**Vision-guided robotic lawn mower: product brief**

**Who and why**
- Owners of small gardens want a lawn that mows itself, with no boundary wire to bury. The mower finds the edge of the grass by camera.
- Middle price class. Cost matters, but not ahead of safety.
- 30,000 a year.

**Mowing**
- Lawns up to 500 m², covered within a 10-hour day
- Cutting width at least 160 mm
- Cutting height set by hand, at least 25 to 55 mm
- Travel at least 0.3 m/s; slopes to 40%
- Cutter speed 2,900 rpm

**Power**
- 18 V battery, 2.5 h of mowing per charge at an average of 34 W
- Charges in our existing dock, nose first. The dock's flat tongue is 80 mm wide and 6 mm thick, enters 25 mm, and has its top face 74 mm above the ground. Two contact faces on top, 44 mm between centres, give 21 V at 2 A.

**Size and mass**
- At most 620 x 440 x 270 mm and 10 kg, so that one person can carry and store it

**Environment**
- Outdoors all season: sun, rain, wet clippings, hosing down. IP45.

**Safety**
- IEC 60335-2-107
- A stop control on top
- Blades at rest within 2 s of a stop or a lift
- Contact with an obstacle noticed from any side

**Service**
- The owner changes blades and battery with one common hand tool.

**Maker**
- A garden-machine firm with its own assembly, moulding and tool room. Regular suppliers cover castings, pressings, machined and sintered metal, extrusions, rubber, circuit boards, motors and battery packs.

## Design

**What the lawn asks of the drive**

I plan on 9 kg. On a 40% slope (21.8 degrees) the weight pulls back with 9 x 9.81 x 0.37 = 33 N, and I allow 8 N for rolling in grass. With 200 mm wheels, two driven wheels need 41 x 0.1 / 2 = 2.1 N m each. If one wheel does all the work in a turn, it needs 4.1 N m. The shaft load I size for is the whole mower resting on one wheel, 88 N.

**Two driven wheels and two casters**

Four driven wheels would grip better. Two more gearmotors of 0.66 kg each bring the mower to 10.3 kg before their heavier wheels are counted, which breaks the 10 kg limit. So two wheels drive at the tail and steer by their difference in speed, and two casters carry the nose on stems 320 mm ahead of the axle. About two thirds of the weight should rest on the driven wheels.

The cutter sits between, 160 mm ahead of the axle. There its shield passes the step in the chassis floor with about 10 mm to spare. The battery lies behind the axle, where it loads the driven wheels.

**Wheel drives**

Each wheel has a 42 mm planetary gearmotor: 3,300 rpm through 100:1 gives 33 rpm, or 0.35 m/s. It is rated at 3.5 N m with a 6 N m peak, so straight climbing is within the rating and a one-wheel turn uses the peak. The motors are 100 mm long and lie in line across the chassis, 16 mm apart.

Hung on the gearbox shaft, the wheel would load it 60 mm from the gearbox face. Instead, a 12 mm stainless shaft runs in two 6001 bearings, 14 mm apart, in a housing of glass-filled PBT. The outer bearing sees 88 x 40.5 / 14 = 255 N, which is small for a 6001. The shaft sees 88 x 26.5 / 170 = 14 MPa. A tang in a slot passes torque only.

Flats on the shaft drive a sintered steel hub, whose hexagon spreads the torque into the plastic wheel. The hub is 0.5 mm longer than its seat, so the M8 nut clamps it.

**Small swinging blades**

A rigid bar would hit a stone or a root with its whole inertia. Three 0.6 mm razor blades hang on a disc, each weighing about 2.3 g, and fold back on impact. At 2,900 rpm each pulls on its screw with 0.0023 x 0.072 x 304² = 15 N. The tips run at a radius of 90 mm, so the cut is 180 mm wide. A 55 W motor drives the disc directly, with no belt or gears to seal.

**Setting the height**

The motor hangs in a cup that slides on two 8 mm rods. A screw at one side would cock the slide, so it stands midway between the rods, 40 mm from each. The cup's weight still hangs 51 mm off the rods: 7 N x 51 / 19 = 19 N on each level of bushes. Friction there can match the weight, so the screw must pull the cutter down as well as lift it.

Four turns of 10 mm cover 20 to 60 mm. A lead that coarse can creep under vibration, so a reed clicks into the knob's 20 flutes, one for each half millimetre. A rubber bellows closes the moving cup to the chassis.

**Feeling obstacles and being lifted**

A sprung front bumper misses blows on the flanks and tail when the mower turns. So the whole shell floats on four rubber mounts. It gives 12 mm to a blow from ahead, 5 mm from behind and 6 mm from the side, before rubber buffers stop it in rings on the lid. At 0.35 m/s the mower carries 0.55 J; spread over 12 mm, that is about 46 N. Magnets at both ends of the shell and sensors below them read the shift.

Each caster stem drops 8 mm when the nose is lifted, and takes a magnet away from its sensor. The red stop button sits on top, just behind the hatch, and works two normally closed switches, so a press at either end, or a broken lead, stops the mower.

**Seeing the edge**

The camera sits high in a pod at the nose and looks 15 degrees down. I estimate that it sees the ground from 0.17 m ahead of the bumper, half a second of travel. Its aluminium bracket also spreads the vision processor's heat.

**Keeping water out**

The camera and its vision board sit in the pod, on a foam gasket. The other circuit boards sit in one tub under a lid, sealed by a 3 mm cord squeezed by a quarter. Wheel shafts and cutter shaft have lip seals. The battery has its own bay with a door below, so changing it leaves the main seal alone. The lead passes through the bay's roof, so the door has a foam gasket, squeezed from 3 to 2 mm.

**Meeting the dock**

A throat behind the nose slot guides the tongue under two phosphor bronze leaves. They rest at 72.5 mm, so a tongue at 74 mm bends them 1.5 mm. I estimate about 5 N on each, to be tested.

**Materials and processes at 30,000 a year**

A thermoformed shell would have cheaper tools, but more than 20 bosses hang inside this one and each would have to be bonded in. Injection moulding forms them with the skin, and the volume pays for the moulds. It asks for draft and nearly even walls, 2.5 to 3.5 mm in the skin and chassis.

- Shell, pod and hatch are ASA, which stands sunlight.
- Bumper and skirts are polypropylene, which takes knocks.
- Tub and lid are PC-ABS.
- Glass-filled grades go where bearings, motors and wheels load the plastic.
- Blades and bracket are stamped, caster pins headed, and shafts turned.

Motors, bearings, seals, battery pack, camera and switches are bought.

**Cables, assembly and service**

The motors plug into the main board, and the cutter's cable has a loop for 40 mm of travel. Three cables cross to the floating shell, each with a sealed inline plug.

The cutter goes into the tub first. Then come the wheel drives, casters, main board, lid and wheels. The shell is built up apart, set on, and held by four screws from below. Bellows, disc, blades and battery follow from underneath. Blade screws and door screws both take a 3 mm hexagon key.

**Check against the brief**

- **Area:** to be tested. 0.35 m/s x 0.18 m is about 225 m²/h. Five hours of mowing in a 10-hour day cover about 1,100 m² gross, so half may go to overlap and turns.
- **Speed, cutter speed, width, height:** met at 0.35 m/s, 2,900 rpm, 180 mm and 20 to 60 mm.
- **Slope:** torque suffices. Grip is to be tested, since it needs a friction of up to 41 N / 55 N = 0.75 on the level weight split. Plain rubber on grass gives less, so the tyre's lugs must bite; if they slip, deeper lugs or more weight on the driven wheels must make up the difference. Standing still there is missed: stopped wheels brake only by shorted motor phases, so the mower can creep on a bank. A spring-applied brake in each gearmotor must hold it. Only 8 mm is free behind each, so the motor must get shorter to make room; its torque, the mass and the power that keeps the brake released are to be worked out.
- **Size:** met, 561 x 393 x 244 mm. Skirts across the wheels will widen it to at least 398 mm: 2 x (190 + 6 + 3.2) for wheel, stroke and wall.
- **Mass:** 9 kg by estimate, without the wheel brakes and longer skirts; to be weighed with them.
- **Run time at 34 W:** to be tested. The ten cells hold 3.5 Ah each. With 2.5 Ah each, a new pack would last 18 V x 5 Ah / 34 W = 2.6 h, and ageing would use up that margin. Aged to 80%, the larger cells give 18 V x 7 Ah x 0.8 / 2.5 h = 40 W, which leaves 6 W for both wheel brakes. At the motors' rated currents, 6.3 A in all, a new pack lasts 1.1 h, so tall wet grass cuts the time sharply.
- **IP45:** to be tested.
- **Dock:** the tongue, 80 x 6 mm, fits the throat, 97 x 26 mm at its narrowest, but a tongue that sits more than 1.5 mm low loses contact. The height tolerances of casters, tyres, rubber mounts and dock are still to be added up; if they come to more, the leaves must hang lower. To be tested on the dock.
- **Stop within 2 s, and the safety standard:** to be tested. The shield's hem ends 3 mm below the blades, since one that ended 4 mm above them would leave them bare at the side. The cut in tall grass is to be tested with it. At the lowest setting the blades still run 15 mm below the bumper's hem, so their distance from the outer edge must keep feet away.
- **Lift:** missed at the tail. A lift by the handle there leaves the casters loaded, and no other sensor feels it. The handle must give on springs and open a stop switch; the springs' force and travel, and the switch's place and sealing, are to be worked out. When the tail is lifted by the shell instead, the controller stops the blades as soon as the rear shell sensor reads the shell pulled up. Whether the rubber mounts stretch far enough for that is to be tested. A lift by the nose is to be tested.
- **Obstacles:** missed at the wheels and below the tail skirt, elsewhere to be tested. The shell moves in every direction, but it doesn't feel a narrow post that touches only an exposed wheel. The skirts must run on across the wheels, over 6 mm clear of them, with a side stop for the shell at the tail, since its buffers sit only at the nose. Their line into the narrower tail, and the load on that stop, are to be worked out. The handle ends 6 mm ahead of the tail skirt's edge, so a wall behind can push the shell through its whole 5 mm; a handle 5 mm longer would meet the wall after 1 mm. This leaves 29 mm for the fingers. An obstacle behind that is lower than the skirt's hem, at 78 mm, still meets the handle unfelt, so the handle's springs and switch must answer to that push too.
- **Edge finding:** to be tested on real lawns.
- **Service:** met, with one 3 mm key.
- **Price class:** not costed.

**Blades that spin on when the tail is lifted**

The model below doesn't yet have the wheel brakes, the skirts across the wheels with their side stop, or the sprung handle with its switch. All of them hold up its release.

design.py (build123d, millimetres) builds the pieces and their assembly, and ends with product, the parts list, where each made piece names the folder of its shop programs. Its other words: bodies: what moves as one, the first standing still; joins: how the copies of a body hold; joints: a tree, each at 0 in the pose drawn; stops: copies that meet at the end of a range; couples: gears, screws, belts and cables; followers: pushed along until they touch; rolls: how it runs on the floor; springs: their two ends; cables: drawn only; order: each copy with the way it comes from, and how far; show: about six seconds of the product at work; along: threaded on before the wire is fixed; bends: pressed aside as the other moves; yearly: how many are made in a year; spec: the ratings, loads, sizes and flows of such a product; drives: what moves each axis; tools: tool points with their payload. Part 1 of 4:

FILE: design.py
"""Vision-guided robotic lawn mower. The origin lies on the ground under the drive axle; it drives toward -x."""

import functools
import itertools
import math

from build123d import *


# ---------------------------------------------------------------- skin
WALL = 2.5
SHELL_WALL, SKIRT_WALL = 3, 3.2
DRAFT = 1.5
SHELL_BASE = 70
# Half of the shell from nose to tail: foot (x, y), flank crease, shoulder ridge and deck rim (x, y, z),
# then the crown of the upper flank, the depth of the scoop and the width of the rim's land.
SHELL_ROWS = [
    ((-410, 0), (-400, 0, 148), (-395, 0, 163), (-388, 0, 169), 1, 0, 3),
    ((-410, 44), (-399, 42, 149), (-394, 34, 163), (-387, 32, 169), 1, 0, 3),
    ((-408, 86), (-394, 82, 152), (-392, 62, 164), (-385, 58, 169), 2, 0, 3),
    ((-397, 124), (-378, 116, 156), (-383, 81, 168), (-377, 75, 172), 2, 0, 3),
    ((-372, 156), (-352, 143, 162), (-365, 95, 175), (-360, 87, 178), 2, 0, 3),
    ((-335, 178), (-318, 163, 168), (-332, 111, 186), (-329, 102, 189), 3, 0, 4),
    ((-290, 187), (-281, 173, 174), (-294, 124, 196), (-291, 115, 199), 4, 0, 4),
    ((-248, 191), (-243, 177, 180), (-254, 137, 204), (-252, 128, 207), 3, 0, 4),
    ((-210, 194), (-207, 181, 187), (-220, 143, 210), (-220, 134, 213), 3, 0, 4),
    ((-176, 196), (-174, 183, 193), (-191, 139, 217), (-195, 130, 219), 3, 0, 4),
    ((-146, 197), (-146, 185, 199), (-166, 136, 223), (-173, 116, 224), 4, 0, 7),
    ((-118, 198), (-118, 186, 204), (-143, 146, 224), (-151, 95, 228), 4, 3, 8),
    ((-88, 199), (-88, 187, 209), (-118, 155, 227), (-127, 81, 232), 5, 6, 8),
    ((-54, 199), (-54, 188, 214), (-83, 161, 233), (-90, 78, 236), 5, 8, 8),
    ((-16, 199), (-16, 188, 218), (-42, 162, 237), (-45, 78, 239), 4, 9, 8),
    ((24, 199), (22, 187, 218), (4, 160, 237), (0, 77, 240), 3, 9, 8),
    ((66, 196), (60, 182, 208), (47, 157, 231), (36, 77, 240), 3, 7, 8),
    ((105, 182), (95, 169, 193), (80, 147, 220), (59, 69, 240), 3, 4, 8),
    ((129, 142), (117, 135, 189), (98, 114, 217), (71, 52, 240), 3, 1, 7),
    ((136, 76), (124, 72, 190), (103, 60, 220), (75, 27, 240), 3, 0, 7),
    ((137, 0), (125, 0, 191), (104, 0, 221), (76, 0, 240), 3, 0, 7),
]
RIM_BEVEL = (8, 12)
DECK_ANGLE = 12
DECK_KNEE = (-96, 230)
DECK_TAIL = (120, 236)
DECK_BLEND = 44
# The lower edge of the shell, along the side (x, z) and across the nose (y, z).
SEAM_FRONT, SEAM_REAR, SEAM_GAP = 91, 173, 0.5
SEAM_SIDE = [(-440, SEAM_FRONT), (-290, SEAM_FRONT), (-220, 155), (-60, 161), (40, SEAM_REAR), (170, SEAM_REAR)]
SEAM_NOSE = [(-120, SEAM_FRONT), (-84, SEAM_FRONT), (-63, 125), (63, 125), (84, SEAM_FRONT), (120, SEAM_FRONT)]
SEAM_BLEND = 9
ARCH = [(-104, 20), (-102, 100), (-97, 162), (-68, 190), (-4, 207), (47, 196), (81, 171), (102, 133), (113, 70), (116, 20)]
SKIRT_PLAN = [(-419, 0), (-418, 45), (-415, 86), (-404, 126), (-378, 159), (-339, 182), (-292, 191), (-245, 193), (-195, 195), (-145, 196), (-85, 197)]
SKIRT_HEM = [(-440, 35), (-215, 35), (-195, 28), (-80, 34)]
TAIL_PLAN = [(135, 0), (134, 70), (130, 122), (122, 156), (107, 180), (87, 190), (64, 193)]
TAIL_HEM, TAIL_FLARE = 78, 7
BEVEL = (7, 10)
SHELF = 15
STRIP_START, STRIP_POINT = -346, 12  # the side strips begin in a point of this length
SLOT = (98, 29, 78)  # width, height, height of its middle
RAIN_BOSS = [(76, -32, 3), (101, -23, 7), (101, 23, 7), (76, 32, 3)]
RAIN_TOP = 240.5
HATCH = [(-153, 0), (-153, 28, 14), (-130, 54, 22), (13, 61, 20), (13, 0)]
HATCH_GAP = 0.8
BUTTON = [(20, 0), (20, 46, 13), (59, 46, 13), (59, 0)]
BUTTON_TOP = 242
POD = [(-365, 0), (-365, 77, 28), (-206, 132, 42), (-134, 69, 6), (-161, 29, 10), (-161, 0)]
POD_LEVEL = 200
POD_DRAFT, POD_BLEND = 3, 2
# The pod's roof and hollow cheeks: x, roof (half width, z), wing (half width, z).
POD_ROWS = [(-380, 43, 229, 80, 185), (-335, 42, 232, 96, 193), (-280, 40, 236, 116, 204), (-215, 38, 239, 134, 215), (-170, 37, 240, 134, 222), (-125, 36, 240, 134, 228)]
POD_BACK = [(-229, 41, 244), (-121, 24, 208)]  # the bevel at its back: x, half width, z
POD_GASKET, POD_FOAM, POD_FOAM_EDGES = 1.3, 2, (0.3, 4.3)  # gap, foam, its two edges
WINDOW = [(0, 183), (39, 183, 7), (37, 223, 7), (0, 223)]

RAIN_STUD, RAIN_PLATE, RAIN_SHANK = (89, 11), (92, -11), 5
RAIN_HEAD = (7, 10, 2, 1.5)  # the plate: length, width, corner, thickness
FINGER_HOOD = (-24, 10, 10, 24)  # front, back, height, half width at its foot

# Fastening of the skin
NOSE_POSTS = [(-380, 38, 150), (-322, 150, 157), (-190, 165, 187), (-122, 167, 201)]  # x, y, top
TAIL_POSTS = [(108, 45, 198), (97, 132, 194)]
POST_D = 12
STRIP_PEG, STRIP_GRIP, STAKE_HEAD = 2.2, 11, (3.4, 0.9)
POD_SCREWS = [(-353, 58), (-285, 92), (-215, 108), (-160, 65), (-181, 12)]  # all round, just inside the gasket
DECK_GROMMET, DECK_VENT = (-212, 44), (-212, -44)
LEDGE_DEPTH, HATCH_RIB = 6, 2
HINGE_X, HINGE_Z, HINGE_PIN, HATCH_OPENS = -169, 208.7, 5, 78
HINGE_ARM = (21, 18.4, 23.4)  # half width, inner and outer radius
HATCH_RIBS, HATCH_RIB_DEPTH, HATCH_RIB_END = (6.5, 19), 8, -60
KEEPER_Y, KEEPER_SCREW, KEEPER_Z, KEEPER_BASE = 21.4, 7.8, 201.5, (14, 5)
LATCH = (3, 42)
BUTTON_X, BUTTON_POST, BUTTON_TRAVEL = 39.5, 30, 5
WELL_FLOOR, SLEEVE_END, SLEEVE_BORE, WELL_DRAIN = 223, 216.5, 6.6, 8
SWITCH, SWITCH_Y, SWITCH_EAR, SWITCH_COLLAR = (16, 6.4, 9), 16, (12, 2), 6  # the stop switches: case, place, reach and thickness of the ear, collar
PLUNGER_D, PLUNGER_TOP = 3.4, 229
MAGNET, SENSED_MAGNET, GLUE_GAP = (6, 3), (10, 5), 0.2
# The shell floats: it gives 12 mm to a blow from ahead, 5 from behind, 6 from the side and 3 from above.
MOUNTS, MOUNT_HEIGHT, MOUNT_HEXAGON = [(-228, 146), (66, 122)], 35, (17, 4)
STROKE_BACK, STROKE_AHEAD, STROKE_SIDE, SINK = 12, 5, 6, 3
BUFFER_AT, BUFFER, BUFFER_SEAT, RING_HEIGHT = (-305, 92), (16, 10), 5, 9  # a rubber buffer in a ring of the lid ends each stroke
REST_POST = (69, 30)
BUMP_MAGNETS = [(-320, 0, 165), (71, 0, 210)]  # over the lift board and the key board

# ---------------------------------------------------------------- camera
BEZEL_DEPTH, WINDOW_THICK, STANDOFF_D = 9, 1.5, 4.2
CAMERA, CAMERA_TILT, CAMERA_DOWN, CAMERA_SCREWS, CAMERA_SLOT = (26, 32, 12), 15, 15, 12.5, (14, 4)  # it looks down by its tilt, from so far down the flange
BRACKET_Z, BRACKET_THICK, BRACKET_FRONT, BRACKET_BACK, BRACKET_WIDTH = 220, 2, -331, -222, 64
BRACKET_FLANGE, BRACKET_RADIUS = 28, 2
BRACKET_SCREWS = [(-315, -24), (-315, 24), (-230, 0)]
VISION_X, VISION_BOARD, VISION_HOLES = -273, (70, 60), (30, 25)
STANDOFF = 5
BOARD, BOARD_CORNER = 1.6, 3

# ---------------------------------------------------------------- chassis
TUB = [(-350, 0), (-350, 122, 30), (-165, 122, 50), (-115, 96, 50), (90, 96, 20), (90, 0)]
TUB_WALL = 3.5
RIM_Z, RIM_WIDTH, RIM_THICK = 140, 6, 5
FLOOR_FRONT, FLOOR_REAR = 104, 50
FLOOR = [(-400, FLOOR_FRONT), (-58, FLOOR_FRONT), (-50, FLOOR_REAR), (140, FLOOR_REAR)]
CORD, GROOVE = 3, (3.8, 2.25)
LID_SCREWS = [(-359, 72, 0), (-290, 131, 90), (-185, 131, 90), (-75, 105, 90), (43, 105, 90), (99, 22, 0)]  # x, y, way of its web
LID_TOP, LID_FRONT, TOWER_TOP = 185, 160, 204
ROOF = [(-400, LID_FRONT), (-245, LID_FRONT), (-215, LID_TOP), (140, LID_TOP)]
TOWER = (156, 98, 2)  # length, width, x
CHANNEL = (-143, 68, 3.5)  # under the hatch's arm: rear end, width, depth
LID_GROMMETS, FLOOR_GROMMET, VENT = [(-135, 78), (68, 68)], (-240, 0), (-40, -70)
GROMMET_HOLE, VENT_HOLE, JACKET, SQUEEZE = 16, 10, 3.5, 0.6  # the holes, the cable, and what a rubber groove is larger than its hole
FORKS, FORK_Z = [(-205, -80), (-135, -80)], 119  # they hold the charging cable clear of the cutter
INLINE_PLUG, CLIP_GRIP = (10, 44), 1.2  # diameter and length; what its clip is narrower
INLINE_PLACES = [(-176, 90, LID_TOP + 5), (34, 82, LID_TOP + 5), (-272, 0, FLOOR_FRONT - 5)]  # the rear end of each
PILOT, PILOT_SMALL, CLEAR, CLEAR_SMALL = 3.1, 2.3, 4.3, 3.2
INSERT_D = 5  # the moulded hole; a heat-set insert is drawn as set, without the knurl that melts into the wall
BAY_X, BAY, BAY_ROOF, BAY_HOLE = 47, (43, 120), 124, (60, 50)
BATTERY_PLUG, BATTERY_PLUG_Z = (6, 14, 22), 76
BATTERY, BATTERY_Y, BATTERY_Z = (38, 94, 70), -9, 51  # ten 18650 cells, 5S2P
DOOR, DOOR_SCREWS, DOOR_GAP = (76, 152), (32, 52), 2  # three screws along each long side of the gasket
DOOR_GASKET, DOOR_FOAM = [(BAY[0] + 11, BAY[1] + 11, 9), (BAY[0] + 1, BAY[1] + 1, 4)], 3
BATTERY_PAD, PAD_FOAM = (30, 80, 3), 4
HANDLE_SCREWS, HANDLE_Z, HANDLE_TOP = [(101, 60), (115, 60)], 56, 72
MAIN_X, MAIN_Z, MAIN_BOARD = -10, 136, (130, 150)
MAIN_SCREWS = [(-68, -67), (-68, 0), (-68, 67), (BAY_X, -45), (BAY_X, 45)]
KEY_X, KEY_Z, KEY_BOARD = 3, 192.5, (142, 84)
KEY_SCREWS = [(-61, -35), (-61, 0), (-61, 35), (18, -35), (18, 35), (67, -20)]
KEYS, LAMPS, DISPLAY = [(-48, y) for y in (-27, -9, 9, 27)], [(-34, y) for y in (-12, 0, 12)], (-14, 0, 12, 30)
KEYPAD, KEYPAD_X, KEYPAD_THICK, KEY_HOLE = (64, 80, 5), -32, 0.2, 14
LIFT_Z, LIFT_BOARD, LIFT_SCREWS = 146, (22, 214), (30, 82)
PLUGS = {"left": (-55, -44), "cutter": (-55, 0), "right": (-55, 44), "battery": (28, 58), "charge": (-22, -67), "lift": (8, -67), "key": (45, -20), "shell": (45, 18), "vision": (-25, 67)}  # on the main board
KEY_PLUG, LIFT_PLUG, VISION_PLUG, CAMERA_PLUG = (-12, -30), -56, VISION_X + 26, VISION_X - 28  # x and y; y; x; x
SOCKET_FRONT, SOCKET_BACK, SOCKET_SEAT, SOCKET_SCREW = -413, -376, -402, 58  # x of its mouth, its back and its ears; y of its screws
CONTACT_Y, CONTACT_Z, CONTACT_THICK, CONTACT_WIDTH, CONTACT_RADIUS = 22, 83, 0.5, 12, 2
CONTACT_TOP, CONTACT_LEGS, CONTACT_BENDS = 6, (16.5, 22, 9), (90, 30)  # its foot over the screw; foot, leaf and lead-in
CONTACT_SLEEVE, TERMINAL_LENGTH = 5, 11

# ---------------------------------------------------------------- drive wheels
WHEEL_R, WHEEL_Y, WHEEL_WIDTH = 100, 150, 35
RING_R, TYRE_R = (84, 88), 92
LUGS, LUG_PHASE, LUG = 18, 16, (11, 5.5)  # count, angle of the first, width at root and tip
SPOKES, SPOKE_PHASE, SPOKE_WIDTH, COVER_HUB = 5, -9, 8, 23
# Hub and axle
HUB_FROM, HUB_TO, WEB_Z, COVER_FOOT = 8, 24, 15, 25
FINGERS, FINGER_PHASE, FINGER_WIDTH, FINGER_TIP, BARB = 5, 18, 14, 11.5, 0.6
AXLE_D, SEAT_D, SEAT_FLATS, NIP = 12, 10, 8.5, 0.5  # the hub's seat is shorter than the hub by the nip
HUB_HEXAGON, HUB_FLANGE, NAVE_D = 19, (24, 2.5), 27
FACE_Y, FLANGE_THICK, FLANGE_SIZE, FLANGE_SCREW = 108, 4, 62, 25
GEARBOX_D, GEARBOX_PILOT, GEARBOX_CIRCLE, GEARMOTOR_LENGTH = 42, 25, 35, 100  # 42 mm planetary gearbox face
TANG_D, TANG_FLATS = 10, 6
SPIGOT_D, ORING_GROOVE = 48, (25.3, 28, 1.5)  # O-ring 50 x 2, stretched on the groove's inner wall
FLANGE_BOSS, CLOCK_PEG, CRUSH_RIB, SADDLE_Y = 8.4, 3, 1.2, 12
MOTOR_SOCKET, MOTOR_PLUG, SOCKET_FROM_BACK = (7, 6), (10, 12), 14  # diameter and length of the socket's bore and of the plug's grip
BEARING_D, BEARING_WIDTH, BEARING_Y = 28, 8, (123, 137)  # 6001
SEAL_D, SEAL_Y, HOUSING_END, SHAFT_Y, SHAFT_END = 30, 148, 155, 112.5, 186

# ---------------------------------------------------------------- cutter
CUTTER_X, CUT_HEIGHT, LIFT = -160, 40, 20
BLADE, BLADE_HOLES, BLADE_HOLE, BLADE_BEVEL, BLADE_CIRCLE = (35, 18, 0.6), 9, 6, 2, 63
BLADE_CORNER, BLADE_SOCKET = 1, (3, 2)
DISC_R, DISC_Z, DISC_SEAT, DISC_SCREWS = 72, 41.2, 47, 12
HUB_D, HUB_THICK, HUB_SPIGOT, SPIGOT_LENGTH, HUB_CHAMFER = 34, 7, 14, 4, 0.4
HUB_FLOOR, HUB_HOLE = 3, 4.5
MOTOR_D, MOTOR_LENGTH, MOTOR_CIRCLE, MOTOR_PILOT, MOTOR_SHAFT = 46, 55, 36, 22, 8
CUP_R, CUP_Z, CUP_RIM, CUP_FLOOR = 38, 60, 150, 3
LUG_Z, ROD_Y, ROD_D, ROD_Z = (130, 157), 40, 8, (102, 182)
BUSH_D, BUSH_LENGTH, BUSH_FLANGE, PRESS = 10, 8, 1, 0.08  # the bushes are sold oversize by the press, for a seat of 10 H7
SHIELD_R, SHIELD_SCREWS = 97, 29
NECK_R, NECK_Z, CUFF = (39.5, 42), 97, (37, 6.5)  # the bellows' lower cuff: radius and height
SCREW_X, SCREW_D, SCREW_ROOT, SCREW_LEAD, SCREW_JOURNAL, SCREW_FLATS = -109, 22, 17, 10, 10, 7.5
SCREW_Z = (107, 114, 176.8, 188, 197)  # foot, thread from and to, flats from and to
GROOVE_ROOT, FLANK, THREAD_PLAY = 2.8, 30, 0.3
NUT_D, NUT_FOOT, NUT_THREAD = 28.5, 134.5, (120, 420)  # its one thread runs between these angles
HEIGHT_MAGNET, HEIGHT_SENSOR = (-93, -21), (-71, -18)
KNOB_D, KNOB_Z = 44, (186, 204)
PAWL_Y, PAWL_TIP, PAWL_Z, PAWL_PEG, CLICKS = 50, 21, (192, 199), 9, 20

# ---------------------------------------------------------------- casters
CASTER_X, CASTER_Y, CASTER_D, CASTER_WIDTH, TRAIL, CASTER_DROP = -320, 100, 70, 28, 25, 8
FORK_GAP, FORK_TOP, FORK_CROWN, FORK_BOSS = 38, 82.5, 3, (75, 93)
STEM_D, STEM_TOP, CLIP_Z = 7.9, 134, 131
BRACKET_TUBE, BRACKET_EARS = (99, 122), 17
CASTER_AXLE = 5.9
STEM_GROOVE, AXLE_GROOVE = (7, 0.95), (5, 0.75)  # diameter and width, for DIN 6799 clips 7 and 5


# ================================================================ drawing aids
ACROSS = Plane.XZ  # sketches in x and z; their height runs along -y
ALONG = Plane.YZ  # sketches in y and z; their height runs along +x
CUT, KEEP = Mode.SUBTRACT, Mode.INTERSECT


def lean(height, degrees=DRAFT):
    return height * math.tan(math.radians(degrees))


def ring_of(radius, count, first=0):
    return [(radius * math.cos(a), radius * math.sin(a)) for a in (math.radians(first + 360 * k / count) for k in range(count))]


def both(points):
    """Each place and its twin on the other side."""
    return [(p[0], side * p[1], *p[2:]) for p in points for side in (-1, 1)]


def whole(half, about=1):
    """A closed, symmetric outline from one half of it; its two ends lie on the middle line and are dropped."""
    flip = lambda p: (p[0], -p[1], *p[2:]) if about else (-p[0], *p[1:])
    return half[1:-1] + [flip(p) for p in half[-2:0:-1]]


def oblong(length, width, radius, x=0, y=0):
    return [(x + i * length / 2, y + j * width / 2, radius) for i, j in ((-1, -1), (1, -1), (1, 1), (-1, 1))]


def shifted(points, inset):
    """The corners of a polygon, moved in by inset; a corner's radius follows."""
    flat = [Vector(p[0], p[1]) for p in points]
    turn = math.copysign(1, sum(a.cross(b).Z for a, b in zip(flat, flat[1:] + flat[:1])))
    out = []
    for p, a, b, c in zip(points, flat[-1:] + flat, flat, flat[1:] + flat[:1]):
        u, v = (b - a).normalized(), (c - b).normalized()
        q = b + Vector(0, 0, turn).cross(u + v) * (inset / (1 + u.dot(v)))
        out.append((q.X, q.Y, max(p[2] - inset * turn * math.copysign(1, u.cross(v).Z), 0.3) if len(p) > 2 and p[2] else 0))
    return out


def outline(points, inset=0.0, z=0.0):
    """A closed wire through corners (x, y) or (x, y, radius)."""
    points = shifted(points, inset)
    flat, corners = [Vector(p[0], p[1], z) for p in points], []
    for p, a, b, c in zip(points, flat[-1:] + flat, flat, flat[1:] + flat[:1]):
        u, v = (a - b).normalized(), (c - b).normalized()
        half = math.radians(u.get_angle(v)) / 2
        reach = p[2] / math.tan(half)
        corners.append((b + u * reach, b + (u + v).normalized() * (p[2] / math.sin(half) - p[2]), b + v * reach))
    edges = []
    for p, corner, after in zip(points, corners, corners[1:] + corners[:1]):
        edges += ([Edge.make_three_point_arc(*corner)] if p[2] else []) + [Edge.make_line(corner[2], after[0])]
    return Wire(edges)


def prism(points, z0, z1, inset=0.0, draft=0.0, at=Plane.XY):
    """An outline raised from z0 to z1; it narrows by the draft on its way."""
    first = outline(points, inset, z0)
    if not draft:
        return at * Solid.extrude(Face(first), (0, 0, z1 - z0))
    return at * Solid.make_loft([first, outline(points, inset + lean(abs(z1 - z0), draft), z1)], ruled=True)


def peg(x, y, d, z0, z1, draft=0.0, at=Plane.XY):
    """A round post or hole, d across at z0; it narrows by the draft on its way to z1."""
    base, high = Plane((x, y, z0), z_dir=(0, 0, z1 - z0)), abs(z1 - z0)
    return at * (Solid.make_cone(d / 2, d / 2 - lean(high, draft), high, base) if draft else Solid.make_cylinder(d / 2, high, base))


def pilot(x, y, d, z0, z1, at=Plane.XY):
    """A cored hole for a screw that forms its own thread."""
    return peg(x, y, d + 0.08, z0, z1, 0.5, at)


def spun(points, x=0, y=0, at=Plane.XY):
    """A body of revolution from its half section (radius, z) or (radius, z, corner radius)."""
    return at * Solid.revolve(Plane.XZ * Face(outline(points)), 360, Axis.Z).translate((x, y, 0))


def rib(a, b, thick, z0, z1, draft=0.5):
    """A wall from a to b that stands on z0 and thins toward z1."""
    a, b = Vector(*a[:2]), Vector(*b[:2])
    side = (b - a).normalized().cross(Vector(0, 0, thick / 2))
    return prism([(p.X, p.Y) for p in (a + side, b + side, b - side, a - side)], z0, z1, draft=draft)


def gusset(a, b, thick, root, tip):
    """A triangular rib on the level root: it reaches to the level tip at a, and runs out at b."""
    way = Vector(b[0] - a[0], b[1] - a[1])
    plane = Plane((a[0], a[1], 0), x_dir=way, z_dir=way.cross(Vector(0, 0, 1)))
    slope = prism([(-1, root - (tip - root) * 0.02), (way.length, root - (tip - root) * 0.02), (way.length, root), (-1, tip)], -thick, thick, at=plane)
    return rib(a, b, thick, root, tip) & slope


def block(x0, x1, y0, y1, z0, z1):
    return Solid.make_box(x1 - x0, y1 - y0, z1 - z0, Plane((x0, y0, z0)))


def bent(start, heading, legs, bends, thick, radius):
    """The side view of a bent strip. Its outer face runs from start in legs, and turns by each bend, all the same way."""
    ways = [Vector(1, 0).rotate(Axis.Z, angle) for angle in itertools.accumulate([heading, *bends])]
    inside = [Vector(0, 0, math.copysign(1, bends[0])).cross(way) for way in ways]
    outer = list(itertools.accumulate([Vector(*start), *(way * leg for way, leg in zip(ways, legs))]))
    inner = [p + (a + b) * (thick / (1 + a.dot(b))) for p, a, b in zip(outer, inside[:1] + inside, inside + inside[-1:])]
    rounded = lambda line, r: [(p.X, p.Y, r if 0 < k < len(legs) else 0) for k, p in enumerate(line)]
    return rounded(outer, radius + thick) + rounded(inner, radius)[::-1]


def hexagon(flats, first=0):
    return ring_of(flats / math.sqrt(3), 6, first)


def height(line, x, blend):
    """z at x on a line of corners (x, z) that are blended over so much to each side."""
    slopes = [(b[1] - a[1]) / (b[0] - a[0]) for a, b in zip(line, line[1:])]
    ramp = lambda d: 0 if d < -blend else d if d > blend else (d + blend) ** 2 / (4 * blend)
    return line[0][1] + slopes[0] * (x - line[0][0]) + sum((t - s) * ramp(x - p[0]) for p, s, t in zip(line[1:], slopes, slopes[1:]))


def under(line, blend, lift=0.0, floor=-60, reach=280, at=Plane.XZ):
    """All that lies under such a line, drawn out to both sides."""
    spot = lambda x: Vector(x, height(line, x, blend) + lift, -reach)
    edges, last = [], spot(line[0][0])
    for x, z in line[1:-1]:
        edges += [Edge.make_line(last, spot(x - blend)), Edge.make_bezier(spot(x - blend), (x, z + lift, -reach), spot(x + blend))]
        last = spot(x + blend)
    corners = [last, spot(line[-1][0]), (line[-1][0], floor, -reach), (line[0][0], floor, -reach), spot(line[0][0])]
    return at * Solid.extrude(Face(Wire(edges + [Edge.make_line(a, b) for a, b in zip(corners, corners[1:])])), (0, 0, 2 * reach))


def sewn(faces):
    solid = Solid(Shell(faces))
    return solid if solid.volume > 0 else Solid(solid.wrapped.Reversed())


def hoop(points):
    """A smooth, closed and symmetric line through half of its points, from nose to tail."""
    ends = [Vector(0, points[1].Y, 0), Vector(0, -points[-2].Y, 0)]
    halves = [[Vector(p.X, side * p.Y, p.Z) for p in points][::side] for side in (1, -1)]
    return Wire([Edge.make_spline(half, ways, parameters=list(range(len(points))), scale=False) for half, ways in zip(halves, (ends, ends[::-1]))])


def heading(points, k):
    """The way in which such a line runs at its point k."""
    twin = lambda p: Vector(p.X, -p.Y, p.Z)
    before, after = points[k - 1] if k else twin(points[1]), points[k + 1] if k + 1 < len(points) else twin(points[-2])
    return ((after - points[k]).normalized() + (points[k] - before).normalized()).normalized()


def inward(points, k):
    return heading(points, k).cross(Vector(0, 0, 1)).normalized()


def sunk(lines, depth):
    """The lines of a skin, moved in by depth square to it."""
    out = []
    for i, line in enumerate(lines):
        row = []
        for k, p in enumerate(line):
            normals = [heading(line, k).cross(b[k] - a[k]).normalized() for a, b in zip(lines[max(i - 1, 0):i + 1], lines[max(i, 1):i + 2])]
            row.append(p + (normals[0] + normals[-1]) * (depth / (1 + normals[0].dot(normals[-1]))))
        out.append(row)
    return out


def band(stations, section):
    """A solid swept along stations (place, inward direction, top, hem); section(top, hem) gives its corners (inset, z)."""
    rails = list(zip(*([place + way * inset + Vector(0, 0, z) for inset, z in section(top, hem)] for place, way, top, hem in stations)))
    curves = [Edge.make_spline(list(rail), parameters=list(range(len(rail)))) for rail in rails]
    caps = [Face(Wire.make_polygon([rail[k] for rail in rails])) for k in (0, -1)]
    return sewn([Face.make_surface_from_curves(a, b) for a, b in zip(curves, curves[1:] + curves[:1])] + caps)


# ================================================================ the skin
DECK_LINE = [(-420, DECK_KNEE[1] - lean(420 + DECK_KNEE[0], DECK_ANGLE)), DECK_KNEE, DECK_TAIL]


def deck(x):
    return height(DECK_LINE, x, DECK_BLEND)


def under_deck(depth=0.0):
    return under(DECK_LINE, DECK_BLEND, -depth)


def seam(x, y):
    return height(SEAM_SIDE, x, SEAM_BLEND) + (height(SEAM_NOSE, y, SEAM_BLEND) - SEAM_FRONT if x < -380 else 0)


def under_seam(lift=SEAM_GAP):
    return under(SEAM_SIDE, SEAM_BLEND, lift) + under(SEAM_NOSE, SEAM_BLEND, lift, floor=-50, reach=30, at=ALONG.offset(-410))


def arch(grow=0.0):
    """The two wheel arches."""
    line = [Vector(x, z) for x, z, _ in shifted(ARCH, -grow)]
    feet = [Vector(p.X + side * lean(80), -60) for p, side in ((line[0], -1), (line[-1], 1))]
    edges = [Edge.make_line(feet[0], line[2]), Edge.make_spline(line[2:-1]), Edge.make_line(line[-2], feet[1]), Edge.make_line(*feet)]
    return [ACROSS.offset(y) * Solid.extrude(Face(Wire(edges)), (0, 0, 140)) for y in (WHEEL_Y - 5, -WHEEL_Y - 135)]


def shell_lines():
    """The shell's lines from its foot over crease, ridge and rim into the deck's bevel."""
    foot, crease, ridge, rim = ([Vector(*row[i]) if i else Vector(*row[0], SHELL_BASE) for row in SHELL_ROWS] for i in range(4))
    land = [p - inward(rim, k) * row[6] - Vector(0, 0, 1.5 if k < 10 else 0.5) for k, (p, row) in enumerate(zip(rim, SHELL_ROWS))]
    bevel = [p + inward(rim, k) * RIM_BEVEL[0] - Vector(0, 0, RIM_BEVEL[1]) for k, p in enumerate(rim)]
    bowed = lambda a, b, rise: [(p + q) / 2 - heading(a, k).cross(q - p).normalized() * rise(SHELL_ROWS[k]) for k, (p, q) in enumerate(zip(a, b))]
    return [foot, crease, bowed(crease, ridge, lambda row: row[4]), ridge, bowed(ridge, land, lambda row: -row[5]), land, rim, bevel]


@functools.cache
def shell_body(depth=0.0):
    """The shell as one solid, or the room that lies depth inside it."""
    lines = sunk(shell_lines(), depth)
    lines[0] = [Vector(p.X, p.Y, SHELL_BASE - depth) for p in lines[0]]
    lines.append([Vector(p.X, p.Y, 130) for p in lines[-1]])
    hoops = [hoop(line) for line in lines]
    strips = [Shell.make_loft(hoops[a:b + 1], ruled=b - a == 1) for a, b in ((0, 1), (1, 3), (3, 5), (5, 6), (6, 7), (7, 8))]
    skin = sewn([face for strip in strips for face in strip.faces()] + [Face(hoops[0]), Face(hoops[-1])])
    rim = lines[6]
    plug = Solid.extrude(Face(hoop([Vector(p.X, p.Y, 120) - inward(rim, k) * 0.5 for k, p in enumerate(rim)])), (0, 0, 140)) & under_deck(depth)
    boss = prism(RAIN_BOSS, RAIN_TOP - depth, 205, inset=depth * 0.7, draft=-20) - block(0, 78 + depth, -80, 80, 190, 260)
    return skin + plug + boss


def stations(plan, top, hem, start=None, step=7):
    """Places along a skirt's outline, from end to end or from x = start to the left end."""
    points = [Vector(x, -y) for x, y in plan[:0:-1]] + [Vector(x, y) for x, y in plan]
    curve = Edge.make_spline(points)
    count = 2 * round(curve.length / step / 2)
    out = []
    for k in range(count + 1):
        place, way = curve.position_at(k / count), curve.tangent_at(k / count).cross(Vector(0, 0, -math.copysign(1, plan[0][0])))
        edge = place + way * BEVEL[0]
        out.append((place, way, top(edge.X, edge.Y), hem(place.X)))
    return out if start is None else [s for s in out if s[0].Y < 0 and s[0].X > start]


@functools.cache
def nose_stations(start=None):
    return stations(SKIRT_PLAN, seam, lambda x: height(SKIRT_HEM, x, 6), start)


@functools.cache
def tail_stations():
    return stations(TAIL_PLAN, lambda x, y: SEAM_REAR, lambda x: TAIL_HEM)


def skirt_section(top, hem, flare):
    """Wall, bevel and the shelf on which the shell stands."""
    wide, high = BEVEL
    knee = lean(top - high - hem, 1)
    return [(-flare, hem), (knee, top - high), (wide + knee, top), (SHELF, top - 0.8), (SHELF, top - 2.7), (wide + knee + 1, top - 3.3), (knee + SKIRT_WALL, top - high - 1), (SKIRT_WALL - flare, hem)]


def strip_section(top, hem):
    wide, high = BEVEL
    knee = lean(top - high - hem, 1)
    return [(knee + 0.4, top - high + 1), (knee - 0.6, top - high + 1), (knee - 0.5, top - high + 3.2), (wide + knee - 2.8, top), (wide + knee - 0.3, top)]


def under_strip(top, hem):
    """What lies under the middle of a strip."""
    wide, high = BEVEL
    knee = lean(top - high - hem, 1)
    return [(knee + 1, top - 20), (knee + 1, top - high + 3), (wide + knee - 1.6, top - 0.3), (SHELF, top - 0.3), (SHELF, top - 20)]


def under_strip_boss(top, hem):
    """What lies under the middle of a skirt's bevel."""
    wide, high = BEVEL
    knee = lean(top - high - hem, 1)
    return [(knee + 1.5, top - 20), (knee + 1.5, top - high - 0.5), (wide + knee + 0.5, top - 1.5), (SHELF, top - 1.5), (SHELF, top - 20)]


@functools.cache
def pod_body(depth=0.0):
    """The camera pod as one solid that reaches under the deck, or the room that lies depth inside it."""
    sections = []
    for x, roof, top, wing, low in POD_ROWS:
        corners = [(0, 140), (wing + 4, 140), (wing + 4, low), (roof + 0.3 * (wing - roof), low + 0.1 * (top - low)), (roof + 3, top - 4), (roof + 0.5, top), (roof - 4, top), (0, top)]
        p = [Vector(x, y, z) for y, z, _ in shifted(whole(corners, 0), depth)]
        edges = [Edge.make_line(p[0], p[1]), Edge.make_bezier(*p[1:4]), Edge.make_bezier(*p[3:6]), Edge.make_line(p[5], p[6]), Edge.make_bezier(*p[6:9]), Edge.make_bezier(*p[8:11]),
                 Edge.make_line(p[10], p[11]), Edge.make_line(p[11], p[0])]
        sections.append(Wire(edges))
    trough = [Wire.make_polygon([(x, y, z - 1.06 * depth) for y, z in whole([(0, low), (half, low), (half + 120, low + 31), (half + 120, 300), (0, 300)], 0)]) for x, half, low in POD_BACK]
    sides = prism(whole(POD), 160, 246, inset=depth - lean(POD_LEVEL - 160, POD_DRAFT), draft=POD_DRAFT)
    return (Solid.make_loft(sections) & sides) - Solid.make_loft(trough, ruled=True)


# ================================================================ shell, skirts and trim
HATCH_LEDGE = [(-160, 0), (-160, 25.5), (-142, 27), (-127, 49, 17), (-6, 55, 8), (-6, 0)]


def seat_level(x):
    """Level seats on the sloping deck have their top here."""
    return round(deck(x) + 2.5)


def hatch_pocket():
    return prism(whole(HATCH), 208, 245, inset=-HATCH_GAP + 0.25, draft=-1)


def button_well(grow=0.0):
    return prism(whole(BUTTON), WELL_FLOOR - grow, 245, inset=-0.5 - grow, draft=-1)


def roof_boss(x, y, d, foot, top=246):
    """A boss that hangs from the roof above it."""
    return peg(x, y, d, foot, top, -0.5)


def roof_over(room, x, y):
    return max(point.Z for point, _ in room.find_intersection_points(Axis((x, y, 0), (0, 0, 1))))


BUFFER_TOP = LID_FRONT + SINK + BUFFER[1]
DECK_PORTS = [(*DECK_GROMMET, GROMMET_HOLE), (*DECK_VENT, VENT_HOLE)]
SWITCH_TOP, SWITCH_SCREWS = WELL_FLOOR - WALL, both([(BUTTON_X - SWITCH_EAR[0], SWITCH_Y)])


@functools.cache
def make_shell():
    """Grey shell with shoulders, sunk deck, wheel arches and the rain sensor's boss."""
    room = shell_body(SHELL_WALL)
    posts = both(NOSE_POSTS + TAIL_POSTS)
    hung = [(x, y, 8, top, PILOT) for x, y, top in posts] + [(x, y, 10, RIM_Z + MOUNT_HEIGHT, INSERT_D - 0.3) for x, y in both(MOUNTS)]
    hung += [(x, y, 9, BUFFER_TOP, PILOT) for x, y in both([BUFFER_AT])] + [(x, y, 9, TOWER_TOP + SINK, 5) for x, y in both([REST_POST])]
    hung += [(x, y, SENSED_MAGNET[0] + 3.4, z, SENSED_MAGNET[0] - 1) for x, y, z in BUMP_MAGNETS] + [(HINGE_X, y, 7.5, KEEPER_Z, PILOT_SMALL) for _, y in both([(0, KEEPER_Y + KEEPER_SCREW)])]
    hung = [(*boss, roof_over(room, *boss[:2])) for boss in hung]
    with BuildPart() as inside:
        add(room)
        add([roof_boss(x, y, d, foot, roof + 10) for x, y, d, foot, _, roof in hung], mode=CUT)
        add([rib((x - 15 * i, y - 15 * j), (x + 15 * i, y + 15 * j), 1.3, foot + 8, roof + 10, -0.5) for x, y, d, foot, _, roof in hung if d == 10 for i, j in ((1, 0), (0, 1))], mode=CUT)
        add([peg(x, y, 9, RAIN_TOP - 10, RAIN_TOP, -1) for x, y in (RAIN_STUD, RAIN_PLATE)], mode=CUT)
        add(prism(whole(HATCH), 200, 245, inset=-HATCH_GAP - SHELL_WALL, draft=-1) - under_deck(LEDGE_DEPTH + SHELL_WALL), mode=CUT)
        add([peg(x, y, 10, deck(x) - LEDGE_DEPTH - 4.5, 235, -1) for x, y in both([LATCH])] + [button_well(WALL)], mode=CUT)
        add([peg(BUTTON_X, y, 10, SLEEVE_END, WELL_FLOOR, -1) for y in (-BUTTON_POST, BUTTON_POST)], mode=CUT)
    with BuildPart() as shell:
        add(shell_body())
        add([peg(x, y, 12, seat_level(x), deck(x) - 2, -5) for x, y in both(POD_SCREWS)] + [peg(x, y, d + 11, seat_level(x) + 1, deck(x) - 3.5, -5) for x, y, d in DECK_PORTS])
        add(inside.part, mode=CUT)
        add(under_seam(), mode=CUT)
        add(arch(), mode=CUT)
        # hatch opening with its ledge, and the way of the hinge arm
        add(hatch_pocket() - under_deck(LEDGE_DEPTH), mode=CUT)
        add(prism(whole(HATCH_LEDGE), 200, 245, draft=-1) & (hatch_pocket() + under_deck(SHELL_WALL + 0.3)), mode=CUT)
        add([peg(x, y, MAGNET[0] + GLUE_GAP, deck(x) - LEDGE_DEPTH - MAGNET[1] - 0.1, 240) for x, y in both([LATCH])], mode=CUT)
        # stop button
        add(button_well(), mode=CUT)
        add([peg(x, y, 6, WELL_FLOOR, WELL_FLOOR + 6.5, 1) for x, y in SWITCH_SCREWS])
        add([peg(BUTTON_X, y, d, SLEEVE_END - 1, WELL_FLOOR + 1) for _, y, d in both([(0, BUTTON_POST, SLEEVE_BORE), (0, SWITCH_Y, SWITCH_COLLAR + 0.1)]) + [(0, 0, WELL_DRAIN)]], mode=CUT)
        add([pilot(x, y, PILOT_SMALL, SWITCH_TOP, WELL_FLOOR + 7) for x, y in SWITCH_SCREWS], mode=CUT)
        # pilots, pod seats, grommet, vent and electrodes
        add([pilot(x, y, hole, foot, roof - 1) for x, y, _, foot, hole, roof in hung] + [peg(x, y, INSERT_D, RIM_Z + MOUNT_HEIGHT, RIM_Z + MOUNT_HEIGHT + 7) for x, y in both(MOUNTS)], mode=CUT)
        add([peg(x, y, SENSED_MAGNET[0] + GLUE_GAP, z + SENSED_MAGNET[1], z, -0.5) for x, y, z in BUMP_MAGNETS], mode=CUT)
        for x, y, wide, hole, sunk_by in [(x, y, 7.5, CLEAR_SMALL, SHELL_WALL) for x, y in both(POD_SCREWS)] + [(x, y, d + 6, d, TUB_WALL - 1) for x, y, d in DECK_PORTS]:
            add([peg(x, y, wide, seat_level(x) - sunk_by, deck(x) - 9, -3), peg(x, y, hole, deck(x) - 9, deck(x) + 9)], mode=CUT)
        add([peg(x, y, RAIN_SHANK, RAIN_TOP - 11, RAIN_TOP + 1) for x, y in (RAIN_STUD, RAIN_PLATE)] + [prism(oblong(*RAIN_HEAD[:3], *RAIN_PLATE), RAIN_TOP - 1, RAIN_TOP + 1, inset=-0.3)], mode=CUT)
    return shell.part


def tab_of(places, x, y):
    """The tab that ties a post to its skirt's shelf: its outline and the level of its top."""
    place, way, top, _ = min(places, key=lambda s: (s[0] - Vector(x, y)).length)
    side, far = way.cross(Vector(0, 0, 10)), Vector(x, y) + way * 10
    root = place + way * (SHELF - 3)
    return [(p.X, p.Y, r) for p, r in ((root + side * 1.3, 0), (far + side, 6), (far - side, 6), (root - side * 1.3, 0))], top - 1.2


def strip_pegs(places):
    """Where a strip's pegs stand: x, y and the level of the shelf."""
    inner = [s for s in places if not -110 < s[0].X < 100][2:-1]
    chosen = [inner[round(k * (len(inner) - 1) / 4)] for k in range(5)]
    return [((place + way * (5 + lean(top - BEVEL[1] - hem, 1))).X, (place + way * (5 + lean(top - BEVEL[1] - hem, 1))).Y, top) for place, way, top, hem in chosen]


def make_skirt(places, posts, pegs, flare=0, slot=False):
    with BuildPart() as skirt:
        add(band(places, lambda top, hem: skirt_section(top, hem, flare)))
        add(arch(), mode=CUT)
        tabs = [(x, y, top, *tab_of(places, x, y)) for x, y, top in both(posts)]
        add([prism(corners, level, level - 3, draft=2) for *_, corners, level in tabs])
        add([peg(x, y, POST_D, top, level - 1, -1) for x, y, top, _, level in tabs])
        add([peg(x, y, POST_D - 3.6, top - WALL, level - 4, -1) for x, y, top, _, level in tabs] + [peg(x, y, CLEAR, top - 4, top + 1) for x, y, top, *_ in tabs], mode=CUT)
        add([peg(x, y, 5.4, top - STRIP_GRIP, top - 2, -1) & band(places, under_strip_boss) for x, y, top in pegs])
        add([peg(x, y, STRIP_PEG + 0.15, top - STRIP_GRIP, top + 1, -0.5) for x, y, top in pegs], mode=CUT)
        if slot:
            add(prism(oblong(SLOT[0], SLOT[1], 12, 0, SLOT[2]), -408, -425, inset=0.8, draft=-6, at=ALONG), mode=CUT)
            add([peg(side * SOCKET_SCREW, SLOT[2], 8, SOCKET_SEAT, SOCKET_FRONT - 2, -1, ALONG) for side in (-1, 1)])
            add([pilot(side * SOCKET_SCREW, SLOT[2], PILOT, SOCKET_SEAT, SOCKET_FRONT, ALONG) for side in (-1, 1)], mode=CUT)
    return skirt.part


@functools.cache
def make_bumper():
    """Black bumper with the charging slot and two bosses for its socket; it runs back to the wheels as the side skirts."""
    return make_skirt(nose_stations(), NOSE_POSTS, both(strip_pegs(nose_stations(STRIP_START))), slot=True)


@functools.cache
def make_tail_skirt():
    return make_skirt(tail_stations(), TAIL_POSTS, strip_pegs(tail_stations()), TAIL_FLARE)


def strip_point(places):
    """What is cut off a side strip's front end, to leave a point at its top edge and a round heel."""
    place, way, top, _ = min(places, key=lambda s: s[0].X)
    along = way.cross(Vector(0, 0, 1))
    corners = [(-5, 10, 0), (-2, 9, 0), (STRIP_POINT, 1, 14), (2 * STRIP_POINT, 0.5, 0), (2 * STRIP_POINT, -5, 0), (-5, -5, 0)]
    return prism([(*tuple(place + along * u + way * v)[:2], r) for u, v, r in corners], top - BEVEL[1], top + 1, draft=-1)


def make_strip(places, mirrored=False, blank=False):
    """Trim that lies on a skirt's bevel; the ends of its pegs are melted to heads under the skirt. The blank has them straight."""
    head, high = STAKE_HEAD
    with BuildPart() as strip:
        add(band(places, strip_section))
        add(arch(), mode=CUT)
        if places[0][0].X < 0:
            add(strip_point(places), mode=CUT)
        for x, y, top in strip_pegs(places):
            foot = top - STRIP_GRIP
            add(peg(x, y, STRIP_PEG, foot - blank * high * (head / STRIP_PEG) ** 2, top + 2, -0.5) & band(places, under_strip))
            if not blank:
                add(peg(x, y, head, foot, foot - high))
        if mirrored:
            mirror(about=Plane.XZ, mode=Mode.REPLACE)
    return strip.part


def make_left_strip():
    return make_strip(nose_stations(STRIP_START))


def make_right_strip():
    return make_strip(nose_stations(STRIP_START), mirrored=True)


def make_tail_strip():
    return make_strip(tail_stations())


# ================================================================ camera pod
POD_FACE = Plane((POD[1][0], 0, POD_LEVEL), x_dir=(0, 1, 0), z_dir=(1, 0, -lean(1, POD_DRAFT)))  # its front; heights run inward
POD_SEAT = Plane((DECK_KNEE[0], 0, DECK_KNEE[1]), x_dir=(1, 0, lean(1, DECK_ANGLE)), z_dir=(-lean(1, DECK_ANGLE), 0, 1))
WINDOW_OUTLINE = [(y, z - POD_LEVEL, r) for y, z, r in whole(WINDOW, 0)]


@functools.cache
def make_pod():
    """Black camera pod: flat roof, hollow cheeks, wings and a bevelled back, blended all round into its sides."""
    room = pod_body(WALL)
    hung = [(x, y, seat_level(x)) for x, y in both(POD_SCREWS)] + [(x, y, BRACKET_Z + BRACKET_THICK) for x, y in BRACKET_SCREWS]
    with BuildPart() as inside:
        add(room)
        add([roof_boss(x, y, 6, foot) for x, y, foot in hung], mode=CUT)
    with BuildPart() as pod:
        add(pod_body())
        foot = pod.faces().sort_by(Axis.Z)[0].center().Z + 1
        sides = pod.faces().filter_by(lambda face: face.bounding_box().min.Z < foot)
        fillet([edge for edge in sides.edges() if edge.bounding_box().min.Z > foot], POD_BLEND)
        add(inside.part, mode=CUT)
        add(under_deck(-POD_GASKET), mode=CUT)
        add([pilot(x, y, PILOT_SMALL, foot, roof_over(room, x, y)) for x, y, foot in hung], mode=CUT)
        add(prism(whole(WINDOW, 0), POD[1][0] + 6, POD[1][0] - 4, inset=0.3, draft=-3, at=ALONG), mode=CUT)
    return pod.part


def pod_gasket_outline():
    """The pod's foot, seen square to the deck."""
    corners = shifted(whole(POD), 0)
    drawn = lambda k, x: shifted(corners, lean(deck(x) - POD_LEVEL, POD_DRAFT))[k]
    return [((drawn(k, x)[0] - DECK_KNEE[0]) / math.cos(math.radians(DECK_ANGLE)), *drawn(k, x)[1:]) for k, (x, _, _) in enumerate(corners)]


def make_pod_gasket():
    with BuildPart() as gasket:
        add(prism(pod_gasket_outline(), 0, POD_FOAM, inset=POD_FOAM_EDGES[0]))
        add(prism(pod_gasket_outline(), 0, POD_FOAM, inset=POD_FOAM_EDGES[1]), mode=CUT)
    return gasket.part


def make_bezel():
    """The funnel behind the pod's opening that carries the window."""
    with BuildPart() as bezel:
        add(prism(WINDOW_OUTLINE, 0, BEZEL_DEPTH - WALL, inset=-2.2, draft=30))
        add(prism(WINDOW_OUTLINE, 0, BEZEL_DEPTH - WALL, inset=0.6, draft=36), mode=CUT)
    return bezel.part


def window_outline():
    return shifted(WINDOW_OUTLINE, 1.6)


def make_window():
    with BuildPart() as window:
        add(prism(window_outline(), 0, WINDOW_THICK))
    return window.part


FLANGE_FACE = Plane((BRACKET_FRONT, 0, BRACKET_Z + BRACKET_THICK), x_dir=(-lean(1, CAMERA_TILT), 0, 1), z_dir=(-1, 0, -lean(1, CAMERA_TILT)))  # x runs up it; heights run along the camera's view
CAMERA_SEAT = FLANGE_FACE.shift_origin(FLANGE_FACE.from_local_coords((-CAMERA_DOWN, 0, 0)))
BRACKET_LEGS, BRACKET_BEND = (BRACKET_BACK - BRACKET_FRONT, BRACKET_FLANGE), 90 + CAMERA_TILT


def make_camera_bracket():
    """Carries the camera on its flange, looking down at the grass, and spreads the vision processor's heat."""
    top = BRACKET_Z + BRACKET_THICK
    with BuildPart() as bracket:
        add(prism(bent((BRACKET_BACK, top), 180, BRACKET_LEGS, [BRACKET_BEND], BRACKET_THICK, BRACKET_RADIUS), -BRACKET_WIDTH / 2, BRACKET_WIDTH / 2, at=ACROSS))
        with Locations(Plane.XY.offset(top)):
            with Locations(*BRACKET_SCREWS):
                Hole(CLEAR_SMALL / 2, 3)
            with Locations(*VISION_SCREWS):
                Hole(STANDOFF_D / 2, 3)
        with BuildSketch(CAMERA_SEAT):
            SlotOverall(*CAMERA_SLOT, rotation=90)
            with Locations((0, -CAMERA_SCREWS), (0, CAMERA_SCREWS)):
                Circle(STANDOFF_D / 2)
        extrude(amount=-BRACKET_THICK, mode=CUT)
    return bracket.part


def make_board(size, holes, x=0):
    """A bare circuit board; its holes are given as they lie in the mower."""
    with BuildPart() as board:
        with BuildSketch():
            RectangleRounded(*size, BOARD_CORNER)
            with Locations(*[(hx - x, hy) for hx, hy in holes]):
                Circle(CLEAR_SMALL / 2, mode=CUT)
        extrude(amount=BOARD)
    return board.part


VISION_SCREWS = both([(VISION_X + way * VISION_HOLES[0], VISION_HOLES[1]) for way in (-1, 1)])
LIFT_HOLES = both([(CASTER_X, y) for y in LIFT_SCREWS])


def make_vision_board():
    return make_board(VISION_BOARD, VISION_SCREWS, VISION_X)


def make_main_board():
    return make_board(MAIN_BOARD, MAIN_SCREWS, MAIN_X)


def make_key_board():
    return make_board(KEY_BOARD, KEY_SCREWS, KEY_X)


def make_lift_board():
    return make_board(LIFT_BOARD, LIFT_HOLES, CASTER_X)


# ================================================================ hatch, stop button, rain sensor
# The hood's mouth is open through the hatch
HOOD_SILL, HOOD_LIP = (FINGER_HOOD[0] + 4.8, deck(FINGER_HOOD[0])), (FINGER_HOOD[0] + 9, deck(FINGER_HOOD[0]) + FINGER_HOOD[2] - WALL)
HOOD_MOUTH = [(HOOD_SILL[0] - 0.4, HOOD_SILL[1] - 9), (HOOD_SILL[0] + 0.2, HOOD_LIP[1] - 0.3), (HOOD_LIP[0] + 6, HOOD_LIP[1] + 0.1), (HOOD_LIP[0] + 6, HOOD_SILL[1] - 9)]


def finger_hood(depth=0.0, mouth=None):
    """The hood, or the room that lies depth inside it; mouth is the side view of its open front."""
    front, back, high, half = FINGER_HOOD
    z = deck(front)
    side = [(front - 12, z - 1.5), (front + 8, z - 0.5, 7), (front + 9, z + high, 1), (front + 20, z + high + 0.5, 6), (back + 6, z - 1.5), (back + 6, z - 12), (front - 12, z - 12)]
    end = [(0, z - 10), (half + 6, z - 10), (half - 6.5, z + high + 2), (0, z + high + 2)]
    return prism(mouth or side, -40, 40, inset=0 if mouth else depth, at=ACROSS) & prism(whole(end, 0), front - 20, back + 20, inset=depth, at=ALONG)


def hinge_arm(thinner):
    """The gooseneck from the hatch's front edge to its pin, as an outline in x and z."""
    inner, outer, half = HINGE_ARM[1] + thinner, HINGE_ARM[2] - thinner, HINGE_PIN / 2 - thinner
    spot = lambda r, a: Vector(HINGE_X + r * math.cos(math.radians(a)), HINGE_Z + r * math.sin(math.radians(a)))
    edge = HATCH[0][0] - HATCH_GAP + 0.2
    stop = Vector(edge - HINGE_X, deck(edge) - SHELL_WALL - 0.3 - HINGE_Z)  # the open hatch's arm bears on this edge of the deck
    top, low = 25, math.degrees(math.atan2(stop.Y, stop.X) - math.asin(HINGE_PIN / 2 / stop.length)) - HATCH_OPENS
    root = Vector(HINGE_X + outer + 0.5, deck(HINGE_X + outer) - 1)
    side = spot(half, low + 90) - spot(0, 0)
    knee = low + math.degrees(math.asin(half / inner))
    heel = low - math.degrees(math.asin(half / outer))
    return Wire([Edge.make_three_point_arc(spot(inner, top), spot(inner, -20), spot(inner, knee)), Edge.make_line(spot(inner, knee), spot(0, 0) + side),
                 Edge.make_three_point_arc(spot(0, 0) + side, spot(half, low + 180), spot(0, 0) - side), Edge.make_line(spot(0, 0) - side, spot(outer, heel)),
                 Edge.make_three_point_arc(spot(outer, heel), spot(outer, -30), spot(outer, -3)), Edge.make_line(spot(outer, -3), root), Edge.make_line(root, spot(inner, top))])

@functools.cache
def make_hatch():
    """Lies flush in the deck over the keypad and the height knob; a fingertip in its hood lifts it off two pairs of magnets."""
    far, heel = HINGE_ARM[0], HINGE_X + HINGE_ARM[2] - 1.5
    slope = prism([(heel, deck(heel) - WALL - HATCH_RIB_DEPTH), (HATCH_RIB_END, deck(HATCH_RIB_END) - WALL - 0.5), (HATCH_RIB_END, 240), (heel, 240)], -far, far, at=ACROSS) & under_deck(1)
    with BuildPart() as hatch:
        add(prism(whole(HATCH), 205, 240) - under_deck(WALL))
        add(prism(whole(HATCH), 240, 205, inset=1.3, draft=1) - prism(whole(HATCH), 205, 240, inset=1.9 + HATCH_RIB - 0.4, draft=1) - prism(oblong(60, 160, 0, -166), 200, 245, draft=2))
        add([peg(x, y, 9, 215, 240, -1) for x, y in both([LATCH])])
        add(under_deck(), mode=KEEP)
        add(under_deck(LEDGE_DEPTH), mode=CUT)
        add([rib((heel, y), (HATCH_RIB_END, y), 2, deck(HATCH_RIB_END), HINGE_Z - 2) & slope for _, y in both([(0, y) for y in HATCH_RIBS])])
        add((finger_hood() - under_deck(1)) & prism(whole(HATCH), 205, 250, inset=0.4))
        add([finger_hood(WALL) & prism(whole(HATCH), 205, 250, inset=5, draft=1), finger_hood(WALL, HOOD_MOUTH)], mode=CUT)
        add(peg(HINGE_X, HINGE_Z, 2 * HINGE_ARM[1] - 0.4, -40, 40, at=ACROSS), mode=CUT)
        add([peg(x, y, MAGNET[0] + GLUE_GAP, 215, deck(x) - LEDGE_DEPTH + MAGNET[1] + 0.1) for x, y in both([LATCH])], mode=CUT)
        add(ACROSS * Solid.make_loft([hinge_arm(lean(abs(y), 0.55)).translate((0, 0, y)) for y in (-far, 0, far)], ruled=True))
        add(peg(HINGE_X, HINGE_Z, HINGE_PIN - 0.3, -far - 3.7, far + 3.7, at=ACROSS))
    return hatch.part


def make_keeper():
    """Cradles one pin of the hatch under the deck; y runs outward from the hinge arm."""
    (wide, thick), top = KEEPER_BASE, deck(HINGE_X - 5) - SHELL_WALL - 0.1
    with BuildPart() as keeper:
        with BuildSketch(Plane((0, KEEPER_SCREW / 2 + 2.25, KEEPER_Z))):
            RectangleRounded(wide, KEEPER_SCREW + 4.5, 1)
        extrude(amount=-thick, taper=DRAFT)
        add(prism(oblong(10, 3.6, 1, 0, 1.8), KEEPER_Z, top, draft=0.5))
        add(prism([(-HINGE_PIN / 2, HINGE_Z - HINGE_PIN / 2, HINGE_PIN / 2 - 0.05), (HINGE_PIN / 2, HINGE_Z - HINGE_PIN / 2, HINGE_PIN / 2 - 0.05), (HINGE_PIN / 2, top + 1), (-HINGE_PIN / 2, top + 1)], 1, -5, at=ACROSS), mode=CUT)
        add(peg(0, KEEPER_SCREW, CLEAR_SMALL, KEEPER_Z - thick, KEEPER_Z), mode=CUT)
    return keeper.part


def make_stop_button():
    """Red cap on two guide posts; two pins push the plungers of the stop switches, which open after 1.5 mm."""
    skirt, roof = WELL_FLOOR + BUTTON_TRAVEL, BUTTON_TOP - WALL
    with BuildPart() as button:
        add(prism(whole(BUTTON), skirt, BUTTON_TOP, draft=1))
        fillet(button.edges().group_by(Axis.Z)[-1], 2.2)
        add(prism(whole(BUTTON), skirt, roof, inset=2, draft=1), mode=CUT)
        add([peg(BUTTON_X, y, 5.8, SLEEVE_END, roof, -0.5) for y in (-BUTTON_POST, BUTTON_POST)] + [peg(BUTTON_X, y, PLUNGER_D + 0.4, PLUNGER_TOP, roof, -0.5) for y in (-SWITCH_Y, SWITCH_Y)])
        add([pilot(BUTTON_X, y, PILOT_SMALL, SLEEVE_END, roof - 1) for y in (-BUTTON_POST, BUTTON_POST)], mode=CUT)
    return button.part


BUTTON_SPRING = (0.6, 8.2, BUTTON_TOP - WALL - WELL_FLOOR)  # wire, outside, fitted length


def make_button_spring():
    wire, outer, length = BUTTON_SPRING
    return make_ring(outer - 2 * wire, outer, length)


RAIN_LENGTH, RECEPTACLE = 19, (7, 18, 8)  # the shank is the pin for a 5 mm bullet receptacle: outside, length, grip
RAIN_STUD_SECTION = [(0, -RAIN_LENGTH), (RAIN_SHANK / 2 - 0.5, -RAIN_LENGTH), (RAIN_SHANK / 2 + 0.02, 0.5 - RAIN_LENGTH), (RAIN_SHANK / 2 + 0.02, 0), (4, 0), (4, 1), (3.3, 2), (2, 2.7), (0, 3)]


def make_rain_stud():
    with BuildPart() as stud:
        add(spun(RAIN_STUD_SECTION))
    return stud.part


def make_rain_plate():
    with BuildPart() as plate:
        add(spun(RAIN_STUD_SECTION[:4] + [(0, 0)]))
        with BuildSketch():
            RectangleRounded(*RAIN_HEAD[:3])
        extrude(amount=RAIN_HEAD[3])
    return plate.part


# ================================================================ chassis
FLOOR_IN = FLOOR_FRONT + TUB_WALL
ROOF_IN = LID_TOP - TUB_WALL
FLANGE_SCREWS = [(i * FLANGE_SCREW, j * FLANGE_SCREW) for i in (-1, 1) for j in (-1, 1)]
DOOR_PLACES = [(BAY_X + i * DOOR_SCREWS[0], j * DOOR_SCREWS[1]) for i in (-1, 1) for j in (-1, 0, 1)]
DOOR_BOSS = (FLOOR_REAR + TUB_WALL, FLOOR_REAR + 11.5)  # foot and top
CASTER_SCREWS = both([(CASTER_X + way * BRACKET_EARS, CASTER_Y) for way in (-1, 1)])


def axle_plane(side, y=0):
    """Heights run outward along the axle; side -1 is the left."""
    return Plane((0, side * y, WHEEL_R), x_dir=(1, 0, 0), z_dir=(0, side, 0))


def beside(line, depth, floor=-60):
    """All that lies under a stepped line, moved up by depth square to itself."""
    return prism(line + [(line[-1][0], floor), (line[0][0], floor)], -200, 200, inset=-depth, at=ACROSS)


def tub_body(depth=0.0):
    return prism(whole(TUB), RIM_Z, FLOOR_REAR - 5, inset=depth, draft=DRAFT) - beside(FLOOR, depth)


def bay(grow=0.0):
    return prism(oblong(*BAY, 4, BAY_X), FLOOR_REAR, BAY_ROOF + grow, inset=-grow, draft=1)


def rod_slot(floor, mouth):
    """The right guide rod floats sideways, so that its bushes find it."""
    return prism(oblong(ROD_D + 0.1, ROD_D + 1.1, 4, SCREW_X, ROD_Y), floor, mouth, draft=-0.5)


def web_of(x, y, way):
    """The end, in the tub's wall, of the web that ties an outside boss to it."""
    return (x, y - math.copysign(11, y)) if way else (x - math.copysign(11, x), y)


def plug_clip(x, y, z, root):
    """Two walls on the level root, between which an inline plug is pressed."""
    middle, half = x - INLINE_PLUG[1] / 2, (INLINE_PLUG[0] - CLIP_GRIP) / 2 + 1
    return [rib((middle - 10, y + v), (middle + 10, y + v), 2, root, z + (z - root) * 0.7) for v in (-half, half)]
